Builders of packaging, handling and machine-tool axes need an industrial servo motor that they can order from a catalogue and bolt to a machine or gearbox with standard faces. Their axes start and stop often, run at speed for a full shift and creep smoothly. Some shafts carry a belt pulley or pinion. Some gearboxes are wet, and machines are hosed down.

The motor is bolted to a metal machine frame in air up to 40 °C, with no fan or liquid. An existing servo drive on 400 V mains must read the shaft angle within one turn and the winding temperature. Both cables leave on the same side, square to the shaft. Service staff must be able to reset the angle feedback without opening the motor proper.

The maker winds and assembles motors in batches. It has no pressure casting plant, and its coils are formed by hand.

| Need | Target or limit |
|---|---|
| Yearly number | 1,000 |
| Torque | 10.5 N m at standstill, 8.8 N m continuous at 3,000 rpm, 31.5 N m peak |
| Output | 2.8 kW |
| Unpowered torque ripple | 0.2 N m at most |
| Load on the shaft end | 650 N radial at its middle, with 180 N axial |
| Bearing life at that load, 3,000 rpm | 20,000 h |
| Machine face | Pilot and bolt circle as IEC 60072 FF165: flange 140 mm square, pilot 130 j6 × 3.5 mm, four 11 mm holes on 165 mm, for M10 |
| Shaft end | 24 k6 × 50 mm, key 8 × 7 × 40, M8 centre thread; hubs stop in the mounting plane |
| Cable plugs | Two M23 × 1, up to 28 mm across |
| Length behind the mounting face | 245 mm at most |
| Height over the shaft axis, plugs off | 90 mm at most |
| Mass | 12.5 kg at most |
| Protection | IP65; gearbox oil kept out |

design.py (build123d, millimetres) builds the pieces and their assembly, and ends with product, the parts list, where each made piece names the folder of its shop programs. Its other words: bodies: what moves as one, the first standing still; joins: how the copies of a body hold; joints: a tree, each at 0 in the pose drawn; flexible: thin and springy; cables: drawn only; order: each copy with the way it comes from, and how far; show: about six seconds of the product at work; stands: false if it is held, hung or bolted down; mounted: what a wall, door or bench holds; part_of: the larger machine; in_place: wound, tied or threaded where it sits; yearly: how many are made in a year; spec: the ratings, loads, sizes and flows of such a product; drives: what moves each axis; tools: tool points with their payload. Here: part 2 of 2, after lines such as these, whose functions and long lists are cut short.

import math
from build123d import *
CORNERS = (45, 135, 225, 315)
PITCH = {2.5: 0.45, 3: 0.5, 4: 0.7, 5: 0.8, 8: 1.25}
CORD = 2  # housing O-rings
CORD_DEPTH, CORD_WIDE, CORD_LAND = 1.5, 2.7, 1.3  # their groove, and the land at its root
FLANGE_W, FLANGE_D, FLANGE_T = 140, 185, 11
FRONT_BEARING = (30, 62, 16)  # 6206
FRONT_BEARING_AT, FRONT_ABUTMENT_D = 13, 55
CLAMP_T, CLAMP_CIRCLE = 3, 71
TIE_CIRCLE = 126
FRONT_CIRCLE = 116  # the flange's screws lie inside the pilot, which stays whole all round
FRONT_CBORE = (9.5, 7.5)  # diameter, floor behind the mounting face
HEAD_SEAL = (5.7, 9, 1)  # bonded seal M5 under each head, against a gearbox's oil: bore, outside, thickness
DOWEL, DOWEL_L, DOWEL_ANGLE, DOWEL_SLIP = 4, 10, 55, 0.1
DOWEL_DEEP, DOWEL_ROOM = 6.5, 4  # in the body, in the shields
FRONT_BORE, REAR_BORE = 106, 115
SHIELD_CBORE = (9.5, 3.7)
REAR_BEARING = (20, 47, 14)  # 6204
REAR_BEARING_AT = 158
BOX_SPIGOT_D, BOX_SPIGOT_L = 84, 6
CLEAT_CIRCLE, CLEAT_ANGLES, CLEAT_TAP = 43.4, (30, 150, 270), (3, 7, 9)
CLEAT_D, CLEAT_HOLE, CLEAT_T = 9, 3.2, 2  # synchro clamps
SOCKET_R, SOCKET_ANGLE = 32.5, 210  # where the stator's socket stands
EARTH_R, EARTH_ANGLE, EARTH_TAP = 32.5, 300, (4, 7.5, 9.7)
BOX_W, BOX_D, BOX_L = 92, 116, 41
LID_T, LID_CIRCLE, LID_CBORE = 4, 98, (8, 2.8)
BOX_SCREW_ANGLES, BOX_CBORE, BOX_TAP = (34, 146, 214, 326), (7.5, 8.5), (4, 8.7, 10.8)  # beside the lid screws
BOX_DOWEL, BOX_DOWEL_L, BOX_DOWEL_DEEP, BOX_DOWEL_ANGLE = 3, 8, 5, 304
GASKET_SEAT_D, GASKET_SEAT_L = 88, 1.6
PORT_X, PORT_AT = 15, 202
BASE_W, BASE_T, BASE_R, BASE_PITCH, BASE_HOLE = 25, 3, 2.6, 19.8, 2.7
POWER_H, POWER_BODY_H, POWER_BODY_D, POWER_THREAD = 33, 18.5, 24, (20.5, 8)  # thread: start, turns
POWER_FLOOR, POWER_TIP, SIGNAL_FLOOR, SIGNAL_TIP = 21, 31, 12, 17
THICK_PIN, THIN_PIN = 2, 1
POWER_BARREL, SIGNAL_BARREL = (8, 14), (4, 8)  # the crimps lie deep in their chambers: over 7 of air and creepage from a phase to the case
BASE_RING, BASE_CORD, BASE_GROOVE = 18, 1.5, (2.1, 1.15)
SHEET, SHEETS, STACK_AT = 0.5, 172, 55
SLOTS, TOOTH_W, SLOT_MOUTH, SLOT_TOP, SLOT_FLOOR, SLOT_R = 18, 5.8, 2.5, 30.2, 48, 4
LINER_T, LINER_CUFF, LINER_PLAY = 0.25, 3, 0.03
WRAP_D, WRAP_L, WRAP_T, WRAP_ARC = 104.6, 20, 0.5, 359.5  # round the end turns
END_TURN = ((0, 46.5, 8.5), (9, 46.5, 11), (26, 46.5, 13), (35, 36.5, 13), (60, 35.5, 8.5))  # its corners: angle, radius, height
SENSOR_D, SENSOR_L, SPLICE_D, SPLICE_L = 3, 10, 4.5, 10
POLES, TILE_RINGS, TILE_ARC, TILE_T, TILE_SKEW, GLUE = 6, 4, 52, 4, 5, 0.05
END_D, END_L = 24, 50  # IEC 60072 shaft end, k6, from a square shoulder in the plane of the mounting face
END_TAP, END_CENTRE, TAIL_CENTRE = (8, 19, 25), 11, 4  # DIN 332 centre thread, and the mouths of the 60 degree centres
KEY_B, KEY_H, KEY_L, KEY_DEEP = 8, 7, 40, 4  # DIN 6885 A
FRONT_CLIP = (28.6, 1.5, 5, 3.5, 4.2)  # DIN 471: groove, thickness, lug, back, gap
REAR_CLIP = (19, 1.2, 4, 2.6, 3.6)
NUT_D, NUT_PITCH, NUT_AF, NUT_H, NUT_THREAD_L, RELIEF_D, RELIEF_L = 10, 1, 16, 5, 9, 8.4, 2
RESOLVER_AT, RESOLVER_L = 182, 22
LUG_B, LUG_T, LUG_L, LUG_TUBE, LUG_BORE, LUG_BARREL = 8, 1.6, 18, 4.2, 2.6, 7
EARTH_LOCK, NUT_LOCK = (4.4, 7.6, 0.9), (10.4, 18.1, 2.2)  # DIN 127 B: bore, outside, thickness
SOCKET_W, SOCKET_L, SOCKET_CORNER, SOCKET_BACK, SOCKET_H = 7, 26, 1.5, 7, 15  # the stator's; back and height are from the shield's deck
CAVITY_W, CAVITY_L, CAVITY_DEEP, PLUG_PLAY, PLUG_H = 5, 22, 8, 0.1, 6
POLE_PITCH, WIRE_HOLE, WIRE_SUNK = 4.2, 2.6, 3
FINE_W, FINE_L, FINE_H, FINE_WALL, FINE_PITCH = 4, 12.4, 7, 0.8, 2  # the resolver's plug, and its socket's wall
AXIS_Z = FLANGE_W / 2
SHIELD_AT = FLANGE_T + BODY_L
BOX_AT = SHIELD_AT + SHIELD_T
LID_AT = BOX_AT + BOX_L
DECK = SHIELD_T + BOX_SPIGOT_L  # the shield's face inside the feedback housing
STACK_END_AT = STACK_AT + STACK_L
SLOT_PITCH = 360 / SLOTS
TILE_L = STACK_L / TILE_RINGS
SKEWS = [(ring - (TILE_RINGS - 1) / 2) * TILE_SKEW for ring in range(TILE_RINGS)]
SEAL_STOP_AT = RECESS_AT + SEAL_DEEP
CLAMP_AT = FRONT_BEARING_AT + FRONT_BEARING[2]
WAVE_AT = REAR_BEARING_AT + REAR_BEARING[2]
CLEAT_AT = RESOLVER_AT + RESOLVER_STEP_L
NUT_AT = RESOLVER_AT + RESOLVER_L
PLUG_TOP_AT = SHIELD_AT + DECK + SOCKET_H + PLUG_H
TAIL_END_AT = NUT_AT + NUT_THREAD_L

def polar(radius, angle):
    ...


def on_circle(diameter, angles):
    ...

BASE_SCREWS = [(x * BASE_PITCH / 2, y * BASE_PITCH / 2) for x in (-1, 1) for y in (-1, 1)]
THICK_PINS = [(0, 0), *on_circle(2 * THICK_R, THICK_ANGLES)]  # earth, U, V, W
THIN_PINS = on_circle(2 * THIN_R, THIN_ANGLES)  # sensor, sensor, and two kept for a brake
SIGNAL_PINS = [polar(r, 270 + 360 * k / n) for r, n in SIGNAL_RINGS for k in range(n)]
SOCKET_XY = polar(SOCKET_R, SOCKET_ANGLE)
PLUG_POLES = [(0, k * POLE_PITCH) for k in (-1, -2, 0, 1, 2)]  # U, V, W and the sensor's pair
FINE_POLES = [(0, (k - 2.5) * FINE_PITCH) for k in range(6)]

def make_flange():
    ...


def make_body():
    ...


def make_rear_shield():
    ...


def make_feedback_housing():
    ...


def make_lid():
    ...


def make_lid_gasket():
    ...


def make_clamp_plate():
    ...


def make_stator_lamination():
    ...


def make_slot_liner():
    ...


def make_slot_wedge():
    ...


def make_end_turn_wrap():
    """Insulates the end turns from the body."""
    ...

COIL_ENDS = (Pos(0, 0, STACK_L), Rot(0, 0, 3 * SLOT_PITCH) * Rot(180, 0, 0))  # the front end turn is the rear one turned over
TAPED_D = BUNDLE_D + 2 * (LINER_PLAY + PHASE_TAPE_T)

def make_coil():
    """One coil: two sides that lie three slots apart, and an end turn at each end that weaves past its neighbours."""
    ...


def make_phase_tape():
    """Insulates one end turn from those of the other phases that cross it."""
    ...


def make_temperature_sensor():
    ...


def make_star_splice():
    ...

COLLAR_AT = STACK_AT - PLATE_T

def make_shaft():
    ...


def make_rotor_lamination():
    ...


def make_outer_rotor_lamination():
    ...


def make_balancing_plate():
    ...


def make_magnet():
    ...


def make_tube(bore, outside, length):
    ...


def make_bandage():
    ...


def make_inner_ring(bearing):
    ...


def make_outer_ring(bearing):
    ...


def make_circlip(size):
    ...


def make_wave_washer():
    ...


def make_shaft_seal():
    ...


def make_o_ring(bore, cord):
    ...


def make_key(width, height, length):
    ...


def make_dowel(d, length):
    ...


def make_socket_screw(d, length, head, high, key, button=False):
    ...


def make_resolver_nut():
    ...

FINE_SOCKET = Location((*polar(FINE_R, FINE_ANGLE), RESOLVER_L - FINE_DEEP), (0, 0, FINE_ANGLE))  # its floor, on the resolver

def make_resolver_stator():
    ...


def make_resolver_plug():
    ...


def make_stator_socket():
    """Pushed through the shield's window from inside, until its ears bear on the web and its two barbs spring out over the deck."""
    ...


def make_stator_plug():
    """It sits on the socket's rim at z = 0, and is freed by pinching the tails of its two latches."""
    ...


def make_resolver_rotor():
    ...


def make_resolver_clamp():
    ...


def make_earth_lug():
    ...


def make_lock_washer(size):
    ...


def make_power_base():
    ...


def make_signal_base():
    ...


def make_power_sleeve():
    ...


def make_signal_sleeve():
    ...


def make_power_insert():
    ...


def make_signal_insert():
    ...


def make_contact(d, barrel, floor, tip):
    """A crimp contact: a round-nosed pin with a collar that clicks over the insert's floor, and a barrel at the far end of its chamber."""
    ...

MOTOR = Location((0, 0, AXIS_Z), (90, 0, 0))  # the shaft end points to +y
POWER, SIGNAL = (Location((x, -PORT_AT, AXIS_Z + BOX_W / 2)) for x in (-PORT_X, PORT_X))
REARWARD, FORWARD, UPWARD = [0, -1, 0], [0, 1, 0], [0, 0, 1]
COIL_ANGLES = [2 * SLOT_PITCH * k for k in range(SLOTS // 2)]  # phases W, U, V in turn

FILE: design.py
SLOT_ANGLES = [SLOT_PITCH * k for k in range(SLOTS)]
TILES = [(STACK_AT + ring * TILE_L, pole * 360 / POLES - TILE_ARC / 2 + skew) for ring, skew in enumerate(SKEWS) for pole in range(POLES)]


def at(z, xy=(0, 0), turn=0, over=False):
    """A place z behind the mounting face; over turns the piece end for end."""
    return MOTOR * Pos(*xy, z) * Rot(0, 0, turn) * Rot(180 * over, 0, 0)


def in_core(k):
    """The place of the rotor's sheet k; those of the front half are turned over."""
    return at(STACK_AT + k * SHEET) if k >= SHEETS / 2 else at(STACK_AT + (k + 1) * SHEET) * Rot(0, 180, 0)


def on_end_turn(coil, d):
    """A place for a capsule that lies along the low, inner stretch of a coil's rear end turn."""
    a, b = (Vector(*polar(r, angle), h) for angle, r, h in END_TURN[-2:])
    along = Plane(origin=a + (b - a) * 0.55, x_dir=(b - a).cross(Vector(0, 0, 1)), z_dir=b - a)
    return at(STACK_END_AT, turn=COIL_ANGLES[coil]) * along.location * Pos(0, -(TAPED_D + d) / 2 - LINER_PLAY)


def groove_middle(root, way):
    return root + way * (CORD_LAND + CORD_WIDE / 2)


EARTH_XY = polar(EARTH_R, EARTH_ANGLE)
SENSOR_COIL, SPLICE_COIL = 6, 1
SENSOR, SPLICE = on_end_turn(SENSOR_COIL, SENSOR_D), on_end_turn(SPLICE_COIL, SPLICE_D)
LUG = at(SHIELD_AT + DECK, EARTH_XY, EARTH_ANGLE - 105)
SOCKET = at(SHIELD_AT + DECK, SOCKET_XY, SOCKET_ANGLE)
PLUG, FINE_PLUG = SOCKET * Pos(0, 0, SOCKET_H), at(RESOLVER_AT) * FINE_SOCKET
INNER_PACKS = list(range(SHEETS // TILE_RINGS, SHEETS - SHEETS // TILE_RINGS))  # the sheets under the two middle rings of magnets
OUTER_PACKS = [k for k in range(SHEETS) if k not in INNER_PACKS]

if __name__ == "__main__":
    stator_lamination, rotor_lamination, outer_rotor_lamination = make_stator_lamination(), make_rotor_lamination(), make_outer_rotor_lamination()
    liner, wedge, coil, magnet, plate = make_slot_liner(), make_slot_wedge(), make_coil(), make_magnet(), make_balancing_plate()
    wrap, phase_tape, head_seal = make_end_turn_wrap(), make_phase_tape(), make_tube(*HEAD_SEAL)
    front_screw, shield_screw = make_socket_screw(5, 16, 8.5, 5, 4), make_socket_screw(5, 16, 8.5, 3.5, 3)
    box_screw, lid_screw = make_socket_screw(4, 40, 7, 4, 3), make_socket_screw(4, 10, 7, 2.8, 2.5)
    clamp_screw, base_screw = make_socket_screw(4, 10, 7.6, 2.2, 2.5, True), make_socket_screw(2.5, 8, 4.7, 1.4, 1.5, True)
    cleat_screw, cleat = make_socket_screw(3, 8, 5.5, 3, 2.5), make_resolver_clamp()
    dowel, base_ring = make_dowel(DOWEL, DOWEL_L), make_o_ring(BASE_RING, BASE_CORD)
    power_pin, auxiliary_pin = make_contact(THICK_PIN, POWER_BARREL, POWER_FLOOR, POWER_TIP), make_contact(THIN_PIN, POWER_BARREL, POWER_FLOOR, POWER_TIP)
    signal_pin = make_contact(THIN_PIN, SIGNAL_BARREL, SIGNAL_FLOOR, SIGNAL_TIP)
    assembly = Compound(children=[
        at(0) * make_flange(),  # Flange-1
        at(FLANGE_T) * make_body(),  # Body-1
        at(SHIELD_AT) * make_rear_shield(),  # Rear shield-1
        at(BOX_AT) * make_feedback_housing(),  # Feedback housing-1
        at(LID_AT) * make_lid(),  # Lid-1
        at(LID_AT - GASKET_SEAT_L) * make_lid_gasket(),  # Lid gasket-1
        at(CLAMP_AT) * make_clamp_plate(),  # Bearing clamp plate-1
        *[at(STACK_AT + k * SHEET) * stator_lamination for k in range(SHEETS)],  # Stator lamination
        *[at(STACK_AT - LINER_CUFF, turn=a) * liner for a in SLOT_ANGLES],  # Slot liner
        *[at(STACK_AT - LINER_CUFF, turn=a) * wedge for a in SLOT_ANGLES],  # Slot wedge
        *[at(STACK_AT, turn=a) * coil for a in COIL_ANGLES],  # Stator coil
        *[at(STACK_AT, turn=a) * end * phase_tape for a in COIL_ANGLES for end in COIL_ENDS],  # Phase tape
        *[at(z) * wrap for z in (STACK_AT - WRAP_L, STACK_END_AT)],  # End turn wrap
        SENSOR * make_temperature_sensor(),  # Temperature sensor-1
        SPLICE * make_star_splice(),  # Star point splice-1
        SOCKET * make_stator_socket(),  # Stator socket-1
        PLUG * make_stator_plug(),  # Stator plug-1
        at(0) * make_shaft(),  # Shaft-1
        *[in_core(k) * rotor_lamination for k in INNER_PACKS],  # Rotor lamination
        *[in_core(k) * outer_rotor_lamination for k in OUTER_PACKS],  # Outer rotor lamination
        *[at(z) * plate for z in (COLLAR_AT, STACK_END_AT)],  # Balancing plate
        *[at(z, turn=a) * magnet for z, a in TILES[0::2]],  # North magnet
        *[at(z, turn=a) * magnet for z, a in TILES[1::2]],  # South magnet
        at(STACK_AT) * make_bandage(),  # Rotor bandage-1
        at(-END_L / 2, (0, END_D / 2 - KEY_DEEP)) * Rot(-90, 0, 90) * make_key(KEY_B, KEY_H, KEY_L),  # Key-1
        at(FRONT_BEARING_AT) * make_inner_ring(FRONT_BEARING),  # Front bearing inner ring-1
        at(FRONT_BEARING_AT) * make_outer_ring(FRONT_BEARING),  # Front bearing outer ring-1
        at(REAR_BEARING_AT) * make_inner_ring(REAR_BEARING),  # Rear bearing inner ring-1
        at(REAR_BEARING_AT) * make_outer_ring(REAR_BEARING),  # Rear bearing outer ring-1
        at(FRONT_BEARING_AT - FRONT_CLIP[1]) * make_circlip(FRONT_CLIP),  # Front circlip-1
        at(WAVE_AT) * make_circlip(REAR_CLIP),  # Rear circlip-1
        at(WAVE_AT) * make_wave_washer(),  # Wave washer-1
        at(SEAL_STOP_AT, over=True) * make_shaft_seal(),  # Shaft seal-1
        at(groove_middle(FLANGE_T, 1)) * make_o_ring(FRONT_BORE - 2 * CORD_DEPTH, CORD),  # Flange O-ring-1
        at(groove_middle(SHIELD_AT, -1)) * make_o_ring(REAR_BORE - 2 * CORD_DEPTH, CORD),  # Shield O-ring-1
        at(groove_middle(BOX_AT, 1)) * make_o_ring(BOX_SPIGOT_D - 2 * CORD_DEPTH, CORD),  # Housing O-ring-1
        at(RESOLVER_AT) * make_resolver_stator(),  # Resolver stator-1
        at(RESOLVER_AT) * make_resolver_rotor(),  # Resolver rotor-1
        FINE_PLUG * make_resolver_plug(),  # Resolver plug-1
        at(NUT_AT) * make_lock_washer(NUT_LOCK),  # Resolver lock washer-1
        at(NUT_AT + NUT_LOCK[2]) * make_resolver_nut(),  # Resolver nut-1
        *[at(CLEAT_AT, polar(CLEAT_CIRCLE / 2, a), a) * cleat for a in CLEAT_ANGLES],  # Resolver clamp
        *[at(CLEAT_AT + CLEAT_T, xy) * cleat_screw for xy in on_circle(CLEAT_CIRCLE, CLEAT_ANGLES)],  # Resolver screw
        LUG * make_earth_lug(),  # Earth lug-1
        at(SHIELD_AT + DECK + LUG_T, EARTH_XY) * make_lock_washer(EARTH_LOCK),  # Earth lock washer-1
        at(SHIELD_AT + DECK + LUG_T + EARTH_LOCK[2], EARTH_XY) * make_socket_screw(4, 8, 7, 4, 3),  # Earth screw-1
        *[at(z, polar(TIE_CIRCLE / 2, DOWEL_ANGLE)) * dowel for z in (FLANGE_T + DOWEL_DEEP - DOWEL_L, SHIELD_AT - DOWEL_DEEP)],  # Body dowel
        at(BOX_AT - BOX_DOWEL_DEEP, polar(LID_CIRCLE / 2, BOX_DOWEL_ANGLE)) * make_dowel(BOX_DOWEL, BOX_DOWEL_L),  # Housing dowel-1
        *[at(CLAMP_AT + CLAMP_T, xy) * clamp_screw for xy in on_circle(CLAMP_CIRCLE, CORNERS)],  # Clamp plate screw
        *[at(FRONT_CBORE[1], xy, over=True) * head_seal for xy in on_circle(FRONT_CIRCLE, CORNERS)],  # Flange screw seal
        *[at(FRONT_CBORE[1] - HEAD_SEAL[2], xy, over=True) * front_screw for xy in on_circle(FRONT_CIRCLE, CORNERS)],  # Flange screw
        *[at(BOX_AT - SHIELD_CBORE[1], xy) * shield_screw for xy in on_circle(TIE_CIRCLE, CORNERS)],  # Shield screw
        *[at(LID_AT - BOX_CBORE[1], xy) * box_screw for xy in on_circle(LID_CIRCLE, BOX_SCREW_ANGLES)],  # Housing screw
        *[at(LID_AT + LID_T - LID_CBORE[1], xy) * lid_screw for xy in on_circle(LID_CIRCLE, CORNERS)],  # Lid screw
        POWER * make_power_base(),  # Power receptacle base-1
        POWER * make_power_sleeve(),  # Power receptacle sleeve-1
        POWER * make_power_insert(),  # Power receptacle insert-1
        *[POWER * Pos(*xy) * power_pin for xy in THICK_PINS],  # Power contact
        *[POWER * Pos(*xy) * auxiliary_pin for xy in THIN_PINS],  # Auxiliary contact
        SIGNAL * make_signal_base(),  # Signal receptacle base-1
        SIGNAL * make_signal_sleeve(),  # Signal receptacle sleeve-1
        SIGNAL * make_signal_insert(),  # Signal receptacle insert-1
        *[SIGNAL * Pos(*xy) * signal_pin for xy in SIGNAL_PINS],  # Signal contact
        *[port * Pos(0, 0, BASE_GROOVE[1] / 2) * base_ring for port in (POWER, SIGNAL)],  # Receptacle O-ring
        *[port * Pos(*xy, BASE_T) * base_screw for port in (POWER, SIGNAL) for xy in BASE_SCREWS],  # Receptacle screw
    ])


# ================================================================ wiring
PHASES = ((1, 4, 7), (2, 5, 8), (3, 6, 0))  # the coils of U, V and W, from the receptacle to the star point
LEAD_D, EARTH_D, FINE_D, LINK_D = 2.2, 2.7, 0.9, 1.8  # PTFE leads of 1.5, 2.5 and 0.14 mm2; sleeved winding wire
LEAD_BEND, FINE_BEND = 9, 4.5
LEAD_LANES, LINK_SPIRAL, STAR_LANES = (30, 32.6, 35.2), (38, 41), (31.5, 33.5, 35.5)  # radii of the runs round the bearing boss
HIGH_LANE, LOW_LANE = 23.5, 20.5  # their heights over the stack
SENSOR_LANES, EARTH_LANE, SIGNAL_LANE = (36, 37.2), 24.5, 27  # radii of the runs in the feedback housing


def point(place, xyz, way):
    """A point of a cable and its direction, both given in the coordinates of place."""
    start = (place * Pos(*xyz)).position
    ahead = ((place * Pos(*xyz) * Pos(*way)).position - start).normalized()
    return ["frame", [round(v, 2) for v in start], [round(v, 3) for v in ahead]]


def round_shaft(angle, radius, z, way):
    """The same about the shaft; way is (outward, round, rearward)."""
    return point(at(z, turn=angle), (radius, 0, 0), way)


def over_stack(angle, radius, height, way):
    return round_shaft(angle, radius, STACK_END_AT + height, way)


def lane(start, end, radius, height=HIGH_LANE):
    """A run round the bearing boss."""
    steps = math.ceil(abs(end - start) / 45)
    return [over_stack(start + (end - start) * k / steps, radius, height, (0, end - start, 0)) for k in range(steps + 1)]


def coil_start(coil, way):
    return over_stack(COIL_ANGLES[coil] + 14, 45.5, 16.6, way)


def coil_finish(coil, way):
    return over_stack(COIL_ANGLES[coil] + 32, 40, 18.1, way)


def beside_pole(pole, radius, along, z, toward):
    """Where a run at that radius leaves its lane to bend toward a pole of the socket or the plug; it comes to it if toward is 1, and from it if -1."""
    y = pole[1] + along
    x = math.sqrt(radius**2 - y**2) - SOCKET_R
    return point(SOCKET, (x, y, z - SHIELD_AT - DECK), (-toward * x, -toward * along, 0))


def into_socket(pole, radius, along, height):
    """From a lane up to a pole at the back of the stator's socket."""
    levels = (STACK_END_AT + height + abs(along) - SHIELD_AT - DECK, WIRE_SUNK - SOCKET_BACK)
    return [beside_pole(pole, radius, along, STACK_END_AT + height, 1), *[point(SOCKET, (*pole, z), (0, 0, 1)) for z in levels]]


def out_of_plug(pole, radius, bend):
    """From a pole of the stator's plug into a lane under the lid."""
    return [*[point(PLUG, (*pole, z), (0, 0, 1)) for z in (PLUG_H - WIRE_SUNK, PLUG_H)], beside_pole(pole, radius, -bend, PLUG_TOP_AT + bend, -1)]


def up_to(port, pin, barrel, straight):
    return [point(port, (*pin, z), (0, 0, 1)) for z in (-straight, barrel[0])]


def cable(d, finish, *points):
    return {"d": d, "finish": finish, "through": list(points)}


def stator_wiring():
    cables = []
    for k, (coils, colour) in enumerate(zip(PHASES, ("black", "red", "blue"))):
        start, radius = COIL_ANGLES[coils[0]], LEAD_LANES[k]
        run = lane(start + 55, SOCKET_ANGLE - 50, radius) if k < 2 else []
        inward = over_stack(start + 28, 37, LOW_LANE, (-0.8, 1, 0.1)) if k else over_stack(start + 28, 37, HIGH_LANE + 1.5, (-0.7, 1, 0.1))  # under a link, or over the star wires
        cables.append(cable(LEAD_D, f"{colour} plastic", coil_start(coils[0], (-1, 0.6, 0.8)), inward, *run, *into_socket(PLUG_POLES[k], radius, -LEAD_BEND, HIGH_LANE)))
        for a, b in zip(coils, coils[1:]):  # the links spiral outward, so that each lies beside the next
            run = [over_stack(COIL_ANGLES[a] + turn, r, HIGH_LANE, (0.1, 1, 0)) for turn, r in zip((58, 98), LINK_SPIRAL)]
            cables.append(cable(LINK_D, "#d9b45a plastic", coil_finish(a, (-0.3, 1, 0.4)), *run, coil_start(b, (0.7, 1, -0.4))))
        last = (COIL_ANGLES[coils[2]] - COIL_ANGLES[SPLICE_COIL]) % 360 - 360 + COIL_ANGLES[SPLICE_COIL]
        run = lane(last + 65, COIL_ANGLES[SPLICE_COIL] + 5, STAR_LANES[k], LOW_LANE) if k < 2 else []
        cables.append(cable(LINK_D, "#d9b45a plastic", coil_finish(coils[2], (-0.7, 1, 0.5)), *run, point(SPLICE, (*polar(1.2, 210 - 120 * k), -SPLICE_L / 2), (0, 0, 1))))
    for k, side in enumerate((-0.6, 0.6)):
        radius = SOCKET_R + 2 * side
        cables.append(cable(FINE_D, "white plastic", point(SENSOR, (side, 0, -SENSOR_L / 2), (0, 0, -1)), over_stack(SOCKET_ANGLE + 45, radius + 1, LOW_LANE, (-0.2, -1, 0)),
                            *into_socket(PLUG_POLES[3 + k], radius, FINE_BEND, LOW_LANE)))
    return cables


def housing_wiring():
    cables = []
    for k, (colour, radius) in enumerate(zip(("black", "red", "blue"), LEAD_LANES[::-1])):
        cables.append(cable(LEAD_D, f"{colour} plastic", *out_of_plug(PLUG_POLES[k], radius, LEAD_BEND), round_shaft(155, radius, PLUG_TOP_AT + LEAD_BEND - 1, (0, -1, -0.2)),
                            *up_to(POWER, THICK_PINS[1 + k], POWER_BARREL, 10)))
    for k, radius in enumerate(SENSOR_LANES):
        cables.append(cable(FINE_D, "white plastic", *out_of_plug(PLUG_POLES[3 + k], radius, FINE_BEND), round_shaft(190, radius, PLUG_TOP_AT + 2, (0, -1, -0.4)),
                            round_shaft(155, radius - 1, PORT_AT - 4 - 2 * k, (-0.1, -1, -0.2)), *up_to(POWER, THIN_PINS[k], POWER_BARREL, 12)))
    cables.append(cable(EARTH_D, "#9ab82a plastic", point(LUG, (LUG_L - LUG_B / 2, 0, LUG_TUBE / 2), (1, 0, 0)), round_shaft(248, 29, PORT_AT - 10, (-0.4, -1, 1.1)),
                        *[round_shaft(a, EARTH_LANE, PORT_AT, (0, -1, 0)) for a in (210, 180)], round_shaft(150, EARTH_LANE + 2.5, PORT_AT, (0.3, -1, 0)), *up_to(POWER, THICK_PINS[0], POWER_BARREL, 10)))  # earth
    for k, (colour, pin) in enumerate(zip(("red", "white", "black", "grey", "yellow", "blue"), (3, 2, 1, 0, 8, 7))):
        radius = SIGNAL_LANE + 1.6 * (5 - k)
        slack = [round_shaft(a, radius, NUT_AT + 8, (0, 1, 0)) for a in (5, 25)]  # also lets the resolver turn to its null
        cables.append(cable(FINE_D, f"{colour} plastic", point(FINE_PLUG, (*FINE_POLES[k], FINE_H), (0, 0, 1)), *slack, *up_to(SIGNAL, SIGNAL_PINS[pin], SIGNAL_BARREL, 11)))
    return cables


# ================================================================ product
def copies(name, count):
    return [f"{name}-{k}" for k in range(1, count + 1)]


def one_by_one(names, way, travel):
    return [{"put": [name], "from": way, "travel": travel} for name in names]


def put(names, way, travel):
    return {"put": names, "from": way, "travel": travel}


def screw_thread(d, length):
    return [{"male": True, "d": d, "pitch": PITCH[d], "from": [0, 0, 0], "to": [0, 0, -length]}]


STATOR_SHEETS = copies("Stator lamination", SHEETS)
ROTOR_SHEETS = [f"Rotor lamination-{INNER_PACKS.index(k) + 1}" if k in INNER_PACKS else f"Outer rotor lamination-{OUTER_PACKS.index(k) + 1}" for k in range(SHEETS)]
LINERS, WEDGES, COILS = copies("Slot liner", SLOTS), copies("Slot wedge", SLOTS), copies("Stator coil", SLOTS // 2)
PHASE_TAPES = copies("Phase tape", 2 * len(COILS))  # rear and front in turn
NORTH, SOUTH = copies("North magnet", len(TILES) // 2), copies("South magnet", len(TILES) // 2)
MAGNETS = [name for pair in zip(NORTH, SOUTH) for name in pair]
POWER_PARTS = ["Power receptacle base-1", "Power receptacle sleeve-1", "Power receptacle insert-1", *copies("Power contact", 4), *copies("Auxiliary contact", 4)]
SIGNAL_PARTS = ["Signal receptacle base-1", "Signal receptacle sleeve-1", "Signal receptacle insert-1", *copies("Signal contact", 12)]
POWER_UNIT = "M23 power receptacle, straight, square flange, 8 pins, 630 V 30 A, IP67"
SIGNAL_UNIT = "M23 signal receptacle, straight, square flange, 12 pins, 160 V 7 A, IP67"
RESOLVER_UNIT = "frameless brushless resolver, size 15, two-pole, bore 12, 7 V 10 kHz, ratio 0.5, with keyed 6-pole socket"
FRONT_BEARING_UNIT = "deep groove ball bearing 6206-2Z C3, 30 x 62 x 16"
PAINT = "#34363a paint"

product = {
    "name": "Industrial servo motor, 140 mm flange, 10.5 N m, with resolver",
    "yearly": 1000,
    "pieces": {
        "Flange": {"folder": "flange", "material": "aluminium 6061-T6", "finish": PAINT},
        "Body": {"folder": "body", "material": "aluminium 6063-T6", "finish": PAINT},
        "Rear shield": {"folder": "rear_shield", "material": "aluminium 6061-T6", "finish": PAINT},
        "Feedback housing": {"folder": "feedback_housing", "material": "aluminium 6063-T6", "finish": PAINT},
        "Lid": {"folder": "lid", "material": "aluminium 6061-T6", "finish": PAINT},
        "Lid gasket": {"folder": "lid_gasket", "material": "rubber FKM", "finish": "black rubber"},
        "Bearing clamp plate": {"folder": "clamp_plate", "material": "structural steel S355", "finish": "zinc steel"},
        # The strip of all sheets is bought coated with bonding varnish, and each core is baked solid under a press before anything is fitted to it
        "Stator lamination": {"folder": "stator_lamination", "material": "electrical steel M400-50A", "finish": "steel"},
        # Liners, wedges and wraps are class F laminate: polyester film faced with polyester fleece
        "Slot liner": {"folder": "slot_liner", "material": "PET", "finish": "white plastic"},
        "Slot wedge": {"folder": "slot_wedge", "material": "PET", "finish": "white plastic"},
        "End turn wrap": {"folder": "end_turn_wrap", "material": "PET", "finish": "white plastic"},
        "Shaft": {"folder": "shaft", "material": "steel C45", "finish": "bright steel",
                  "threads": [{"male": True, "d": NUT_D, "pitch": NUT_PITCH, "from": [0, 0, NUT_AT], "to": [0, 0, TAIL_END_AT]},
                              {"male": False, "d": END_TAP[0], "pitch": PITCH[END_TAP[0]], "from": [0, 0, -END_L], "to": [0, 0, END_TAP[1] - END_L]}]},
        "Rotor lamination": {"folder": "rotor_lamination", "material": "electrical steel M400-50A", "finish": "steel"},
        "Outer rotor lamination": {"folder": "outer_rotor_lamination", "material": "electrical steel M400-50A", "finish": "steel"},
        "Balancing plate": {"folder": "balancing_plate", "material": "aluminium 6061-T6", "finish": "aluminium"},
        "Stator coil": {"bought": "enamelled copper winding wire 1.12 mm, grade 2, class F, 56 turns", "material": "copper", "finish": "copper", "grams": 148},
        "Phase tape": {"bought": "glass-backed polyester insulating tape 0.13 x 10, class F, 5 kV, half lapped", "material": "glass fibre", "finish": "#e8e2c8 plastic", "grams": 0.7},
        "Temperature sensor": {"bought": "silicon temperature sensor KTY84-130 in a glass-fibre sleeve, 2 mA", "material": "glass fibre", "finish": "yellow plastic", "grams": 0.4},
        "Star point splice": {"bought": "crimp splice 4 mm2 in an aramid insulating sleeve, class F, 600 V 30 A", "material": "copper", "finish": "white plastic", "grams": 1},
        "North magnet": {"bought": "NdFeB arc magnet N38UH, R28 x R24 x 52 deg x 21, north outside and marked", "material": "neodymium", "finish": "nickel", "grams": 15},
        "South magnet": {"bought": "NdFeB arc magnet N38UH, R28 x R24 x 52 deg x 21, south outside", "material": "neodymium", "finish": "nickel", "grams": 15},
        "Rotor bandage": {"bought": "resin-impregnated glass banding tape 0.3 x 20, class H", "material": "glass fibre", "finish": "#d8cfa0 plastic", "grams": 9},
        "Key": {"bought": "parallel key DIN6885 A 8 x 7 x 40, steel C45", "material": "steel C45", "finish": "bright steel", "grams": 17},
        "Front bearing inner ring": {"bought": FRONT_BEARING_UNIT, "material": "bearing steel 100Cr6", "finish": "bright steel", "grams": 60},
        "Front bearing outer ring": {"bought": FRONT_BEARING_UNIT, "material": "bearing steel 100Cr6", "finish": "bright steel", "grams": 140},
        "Rear bearing inner ring": {"bought": "BEARING 6204"},
        "Rear bearing outer ring": {"bought": "BEARING 6204"},
        "Front circlip": {"bought": "shaft circlip DIN 471 30 x 1.5, groove 28.6 x 1.6", "material": "spring steel", "finish": "blackened spring steel", "grams": 3.2},
        "Rear circlip": {"bought": "shaft circlip DIN 471 20 x 1.2, groove 19 x 1.3", "material": "spring steel", "finish": "blackened spring steel", "grams": 1.3},
        "Wave washer": {"bought": "wave spring washer for bearing 6204, 46.6 x 39.2 x 0.6, free height 3.94, 90 N at 2.2", "material": "spring steel", "finish": "bright steel", "grams": 2.3, "flexible": True},
        "Shaft seal": {"bought": "rotary shaft seal 30 x 47 x 7, type A, fkm", "material": "rubber FKM", "finish": "black rubber", "grams": 16},
        "Flange O-ring": {"bought": "ORING 103x2", "material": "rubber FKM"},
        "Shield O-ring": {"bought": "ORING 112x2", "material": "rubber FKM"},
        "Housing O-ring": {"bought": "ORING 81x2", "material": "rubber FKM"},
        "Receptacle O-ring": {"bought": "ORING 18x1.5", "material": "rubber FKM"},
        "Resolver stator": {"bought": RESOLVER_UNIT, "material": "steel", "finish": "steel", "grams": 85},
        "Resolver rotor": {"bought": RESOLVER_UNIT, "material": "steel", "finish": "copper", "grams": 32},
        "Stator socket": {"bought": "keyed wire-to-wire socket with crimp contacts, snap-in for a 2 mm panel, 5 poles, pitch 4.2, 600 V 23 A, 125 C", "material": "PA6 V0", "finish": "white plastic", "grams": 5},
        "Stator plug": {"bought": "keyed latching wire-to-wire plug with crimp contacts, 5 poles, pitch 4.2, 600 V 23 A, 125 C", "material": "PA6 V0", "finish": "white plastic", "grams": 3},
        "Resolver plug": {"bought": "keyed crimp plug, 6 poles, pitch 2, 100 V 2 A, 125 C", "material": "PA6 V0", "finish": "white plastic", "grams": 0.5},
        "Resolver lock washer": {"bought": "spring lock washer M10, DIN 127 B, 10.2 x 18.1 x 2.2", "material": "zinc steel", "finish": "zinc steel", "grams": 2.5},
        "Resolver nut": {"bought": "ISO4035 M10x1"},  # with a fine thread it is sold as ISO 8675
        "Resolver clamp": {"bought": "synchro clamp for M3, 9 x 2, heel 0.4", "material": "stainless steel 303", "finish": "bright steel", "grams": 0.9},
        "Resolver screw": {"bought": "ISO4762 M3x8"},
        "Earth lug": {"bought": "bare ring terminal 2.5 mm2, M4", "material": "copper, tinned", "finish": "tin", "grams": 1.2},
        "Earth lock washer": {"bought": "spring lock washer M4, DIN 127 B, 4.1 x 7.6 x 0.9", "material": "zinc steel", "finish": "zinc steel", "grams": 0.2},
        "Earth screw": {"bought": "ISO4762 M4x8", "finish": "zinc steel"},
        "Body dowel": {"bought": "ISO2338 4x10"},
        "Housing dowel": {"bought": "ISO2338 3x8"},
        "Clamp plate screw": {"bought": "ISO7380 M4x10"},
        "Flange screw": {"bought": "ISO4762 M5x16", "finish": "blackened steel"},
        "Flange screw seal": {"bought": "bonded seal M5, self-centring, 5.7 x 9 x 1, steel with an fkm lip", "material": "zinc steel", "finish": "zinc steel", "grams": 0.2},
        "Shield screw": {"bought": "low head socket cap screw DIN 7984 M5x16, 8.8", "material": "steel", "finish": "blackened steel", "grams": 3.5, "threads": screw_thread(5, 16)},
        "Housing screw": {"bought": "ISO4762 M4x40", "finish": "blackened steel"},
        "Lid screw": {"bought": "low head socket cap screw DIN 7984 M4x10, 8.8", "material": "steel", "finish": "blackened steel", "grams": 1.6, "threads": screw_thread(4, 10)},
        "Receptacle screw": {"bought": "ISO7380 M2.5x8", "finish": "blackened steel"},
        "Power receptacle base": {"bought": POWER_UNIT, "material": "zinc", "finish": "black paint", "grams": 32},
        "Power receptacle sleeve": {"bought": POWER_UNIT, "material": "brass", "finish": "nickel", "grams": 10},
        "Power receptacle insert": {"bought": POWER_UNIT, "material": "PA6-GF30 V0", "finish": "#a32a2a plastic", "grams": 6},
        "Power contact": {"bought": POWER_UNIT, "material": "brass", "finish": "gold", "grams": 0.9},
        "Auxiliary contact": {"bought": POWER_UNIT, "material": "brass", "finish": "gold", "grams": 0.3},
        "Signal receptacle base": {"bought": SIGNAL_UNIT, "material": "zinc", "finish": "black paint", "grams": 17},
        "Signal receptacle sleeve": {"bought": SIGNAL_UNIT, "material": "brass", "finish": "nickel", "grams": 10},
        "Signal receptacle insert": {"bought": SIGNAL_UNIT, "material": "PBT-GF30 V0", "finish": "#e6e4c4 plastic", "grams": 3.5},
        "Signal contact": {"bought": SIGNAL_UNIT, "material": "brass", "finish": "gold", "grams": 0.15},
    },
    "bodies": {
        "frame": ["Flange-1"],
        "rotor": ["Shaft-1", *ROTOR_SHEETS, *copies("Balancing plate", 2), *MAGNETS, "Rotor bandage-1", "Key-1", "Front bearing inner ring-1",
                  "Rear bearing inner ring-1", "Front circlip-1", "Rear circlip-1", "Resolver rotor-1", "Resolver lock washer-1", "Resolver nut-1"],
    },
    "joins": [
        *[[a, b, "glue"] for core in (STATOR_SHEETS, ROTOR_SHEETS) for a, b in zip(core, core[1:])],  # baked bonding varnish
        *[[sheet, "Body-1", "press"] for sheet in STATOR_SHEETS],
        *[[sheet, "Shaft-1", "press"] for sheet in ROTOR_SHEETS],
        # Varnish bonds liners, wedges, wraps, tapes, coils, sensor and splice to all that they touch; one neighbour of each is listed
        *[[liner, STATOR_SHEETS[0], "glue"] for liner in LINERS],
        *[[COILS[k // 2 if k % 2 == 0 else (k - 3) // 2], part[k], "glue"] for part in (LINERS, WEDGES) for k in range(SLOTS)],
        ["End turn wrap-1", STATOR_SHEETS[0], "glue"],
        ["End turn wrap-2", STATOR_SHEETS[-1], "glue"],
        *[[tape, COILS[k // 2], "glue"] for k, tape in enumerate(PHASE_TAPES)],
        ["Temperature sensor-1", PHASE_TAPES[2 * SENSOR_COIL], "glue"],
        ["Star point splice-1", PHASE_TAPES[2 * SPLICE_COIL], "glue"],
        *[[plate, "Shaft-1", "press"] for plate in copies("Balancing plate", 2)],
        *[[name, ROTOR_SHEETS[round((z + TILE_L / 2 - STACK_AT) / SHEET)], "glue"] for name, (z, _) in zip(MAGNETS, TILES)],  # to every sheet under it
        *[["Rotor bandage-1", name, "glue"] for name in MAGNETS],
        ["Key-1", "Shaft-1", "press"],
        ["Front bearing inner ring-1", "Shaft-1", "press"],
        ["Rear bearing inner ring-1", "Shaft-1", "press"],
        ["Front circlip-1", "Shaft-1", "snap"],
        ["Rear circlip-1", "Shaft-1", "snap"],
        ["Shaft seal-1", "Flange-1", "press"],
        ["Lid gasket-1", "Feedback housing-1", "glue"],
        ["Stator socket-1", "Rear shield-1", "snap"],
        ["Stator plug-1", "Stator socket-1", "snap"],
        ["Resolver plug-1", "Resolver stator-1", "snap"],
        # The dowels are m6 in H7 and shut in at both ends; they stand at their nominal size
        *[[pin, "Body-1", "press"] for pin in copies("Body dowel", 2)],
        ["Housing dowel-1", "Rear shield-1", "press"],
        # The resolver nut and all screws but the earth screw are set with removable threadlocker, which is not listed
    ],
    "joints": [{"name": "shaft", "type": "hinge", "on": "frame", "moves": "rotor", "at": [0, 0, AXIS_Z], "axis": FORWARD}],
    # 168 turns a phase give 1.55 N m per ampere with the magnets at 120 C, after skew and saturation: 8.8 N m and the motor's own drag at 5.9 A,
    # 10.5 N m at stall at 6.8 A, and 31.5 N m at 22 A, where the magnets bear 620 kA/m against a knee of 900. Cold, it induces 320 V at 3000 rpm.
    # A phase has 0.88 ohm, 1.27 hot: 175 W at stall, and 135 W plus 80 W of iron and friction at rated speed. At 0.43 K/W the winding rises 92 K; class F allows 105.
    "drives": [{"joint": "shaft", "by": ["Stator coil-1", "North magnet-1"], "rated": 8.8, "peak": 31.5, "speed": 18000, "brake": False}],
    "tools": [{"on": "Shaft-1", "at": [0, END_L / 2, AXIS_Z], "payload_kg": 66}],  # no mass, but 650 N of belt or gear force across the shaft end
    # Supply, all from the servo drive in its own cabinet, which also holds the fuses and the stop circuit (safe torque off):
    #   inverter, 3 x 400 V, 5.9 A rated, 22 A peak -> three 30 A power contacts -> 1.5 mm2 leads -> 23 A stator plug and socket -> three coils a phase in series -> star splice;
    #     U, V, W in this order turn the shaft clockwise, seen from its end (IEC 60034-8)
    #   protective earth -> middle power contact -> 2.5 mm2 lead -> ring terminal on its own screw in the rear shield
    #   sensor input, 2 mA -> two auxiliary contacts -> 0.14 mm2 pair -> stator plug and socket -> temperature sensor; the other two are kept for a brake
    #   resolver excitation, 7 V 10 kHz 60 mA, and the sine and cosine inputs -> six signal contacts -> three 0.14 mm2 pairs -> resolver plug -> resolver stator
    "cables": stator_wiring() + housing_wiring(),  # the leads are laced to the end turns and into two bundles along the wall; the lacing is left out
    "order": [
        {"group": "stator core", "steps": [{"put": STATOR_SHEETS[:1]}, *one_by_one(STATOR_SHEETS[1:], REARWARD, 5)]},  # stacked on a mandrel, and baked
        {"group": "stator", "steps": [
            {"put": ["@stator core"]},
            put(LINERS, REARWARD, 100),
            put(WEDGES, FORWARD, 100),  # one stroke draws in the coils and the wedges behind them, before the end turns are formed
            *[{"put": [name], "in_place": "wound"} for name in COILS],  # wound on a former and pulled in through the slot mouths
            *[{"put": [name], "in_place": "wound"} for name in PHASE_TAPES],
            put(["Temperature sensor-1", "Star point splice-1"], REARWARD, 10),
            put(["End turn wrap-1"], FORWARD, 25),
            put(["End turn wrap-2"], REARWARD, 25)]},

        {"group": "rotor core", "steps": [{"put": ROTOR_SHEETS[:1]}, *one_by_one(ROTOR_SHEETS[1:], REARWARD, 5)]},  # stacked on a keyed mandrel, each of the four packs to its height within half a sheet, and baked
        {"group": "rotor", "steps": [
            {"put": ["Shaft-1"]},
            *one_by_one(["Balancing plate-1", "@rotor core"], REARWARD, 175),  # both go on hot
            *[put([name], [polar(1, a + TILE_ARC / 2)[0], 0, polar(1, a + TILE_ARC / 2)[1]], 15) for name, (_, a) in zip(MAGNETS, TILES)],
            put(["Balancing plate-2"], REARWARD, 80),
            {"put": ["Rotor bandage-1"], "in_place": "wound"},
            put(["Rear bearing inner ring-1", "Rear bearing outer ring-1"], REARWARD, 60),
            put(["Rear circlip-1"], REARWARD, 45)]},
        {"group": "drive end", "steps": [
            {"put": ["Flange-1"]},
            put(["Front bearing inner ring-1", "Front bearing outer ring-1"], REARWARD, 25),
            put(["Bearing clamp plate-1"], REARWARD, 10),
            put(copies("Clamp plate screw", 4), REARWARD, 15),
            put(["Flange O-ring-1"], REARWARD, 20),
            put(["@rotor"], REARWARD, 90),
            put(["Front circlip-1"], FORWARD, 65)]},
        {"group": "shield", "steps": [
            {"put": ["Rear shield-1"]},
            put(["Housing dowel-1", "Housing O-ring-1"], REARWARD, 25),
            put(["Shield O-ring-1", "Wave washer-1"], FORWARD, 25),
            put(["Stator socket-1"], FORWARD, 40)]},  # on the stator's leads, whose slack lets the shield stand off the body for it
        {"group": "feedback housing", "steps": [  # wired on the bench: its leads hang inside it, and end in the two plugs and the earth lug
            {"put": ["Feedback housing-1"]},
            put(copies("Receptacle O-ring", 2), UPWARD, 20),
            put(POWER_PARTS, UPWARD, 25),  # the contacts of both are first crimped to their leads and clicked in
            put(SIGNAL_PARTS, UPWARD, 40),
            put(copies("Receptacle screw", 8), UPWARD, 40),
            put(["Lid gasket-1"], REARWARD, 10)]},
        {"put": ["Body-1"]},
        put(["@stator"], REARWARD, 150),  # into the body at 160 C
        put(["Body dowel-1"], FORWARD, 15),
        put(["Body dowel-2"], REARWARD, 15),
        put(["@shield"], REARWARD, 20),
        put(copies("Shield screw", 4), REARWARD, 25),
        put(["@drive end"], FORWARD, 210),
        put(copies("Flange screw seal", 4), FORWARD, 15),
        put(copies("Flange screw", 4), FORWARD, 30),
        put(["Shaft seal-1"], FORWARD, 65),
        put(["Resolver rotor-1"], REARWARD, 35),
        put(["Resolver lock washer-1"], REARWARD, 12),
        put(["Resolver nut-1"], REARWARD, 12),
        put(["Resolver stator-1"], REARWARD, 35),
        put(copies("Resolver clamp", 3), REARWARD, 32),
        put(copies("Resolver screw", 3), REARWARD, 35),
        put(["@feedback housing"], REARWARD, 45),
        put(copies("Housing screw", 4), REARWARD, 52),
        *one_by_one(["Earth lug-1", "Earth lock washer-1", "Earth screw-1"], REARWARD, 45),
        put(["Stator plug-1", "Resolver plug-1"], REARWARD, 30),
        put(["Lid-1"], REARWARD, 10),
        put(copies("Lid screw", 4), REARWARD, 15),
        put(["Key-1"], UPWARD, 10),
    ],
    "show": [
        {"move": {"shaft": 90}, "seconds": 0.8},
        {"move": {"shaft": 180}, "seconds": 0.8},
        {"move": {"shaft": 900}, "seconds": 2.4, "steady": True},
        {"move": {"shaft": 0}, "seconds": 2},
    ],
    "stands": False,
    "mounted": ["Flange-1"],
    "part_of": "machine axis with its servo drive",
    "spec": {
        "grams": 10000,
        "size": [FLANGE_W, END_L + LID_AT + LID_T, AXIS_Z + BOX_W / 2 + POWER_H],
        "mates": [["Flange-1", "PCD 165"], ["Shaft-1", "M8"]],
        "volts": 400, "watts": 2800, "ip": 65,
        "loads": [{"on": "Shaft-1", "newtons": 650, "way": [0, 0, -1], "at": [0, END_L / 2, AXIS_Z]},
                  {"on": "Shaft-1", "newtons": 180, "way": REARWARD, "at": [0, END_L, AXIS_Z]},
                  {"joint": "shaft", "newton_metres": 31.5}],
    },
}
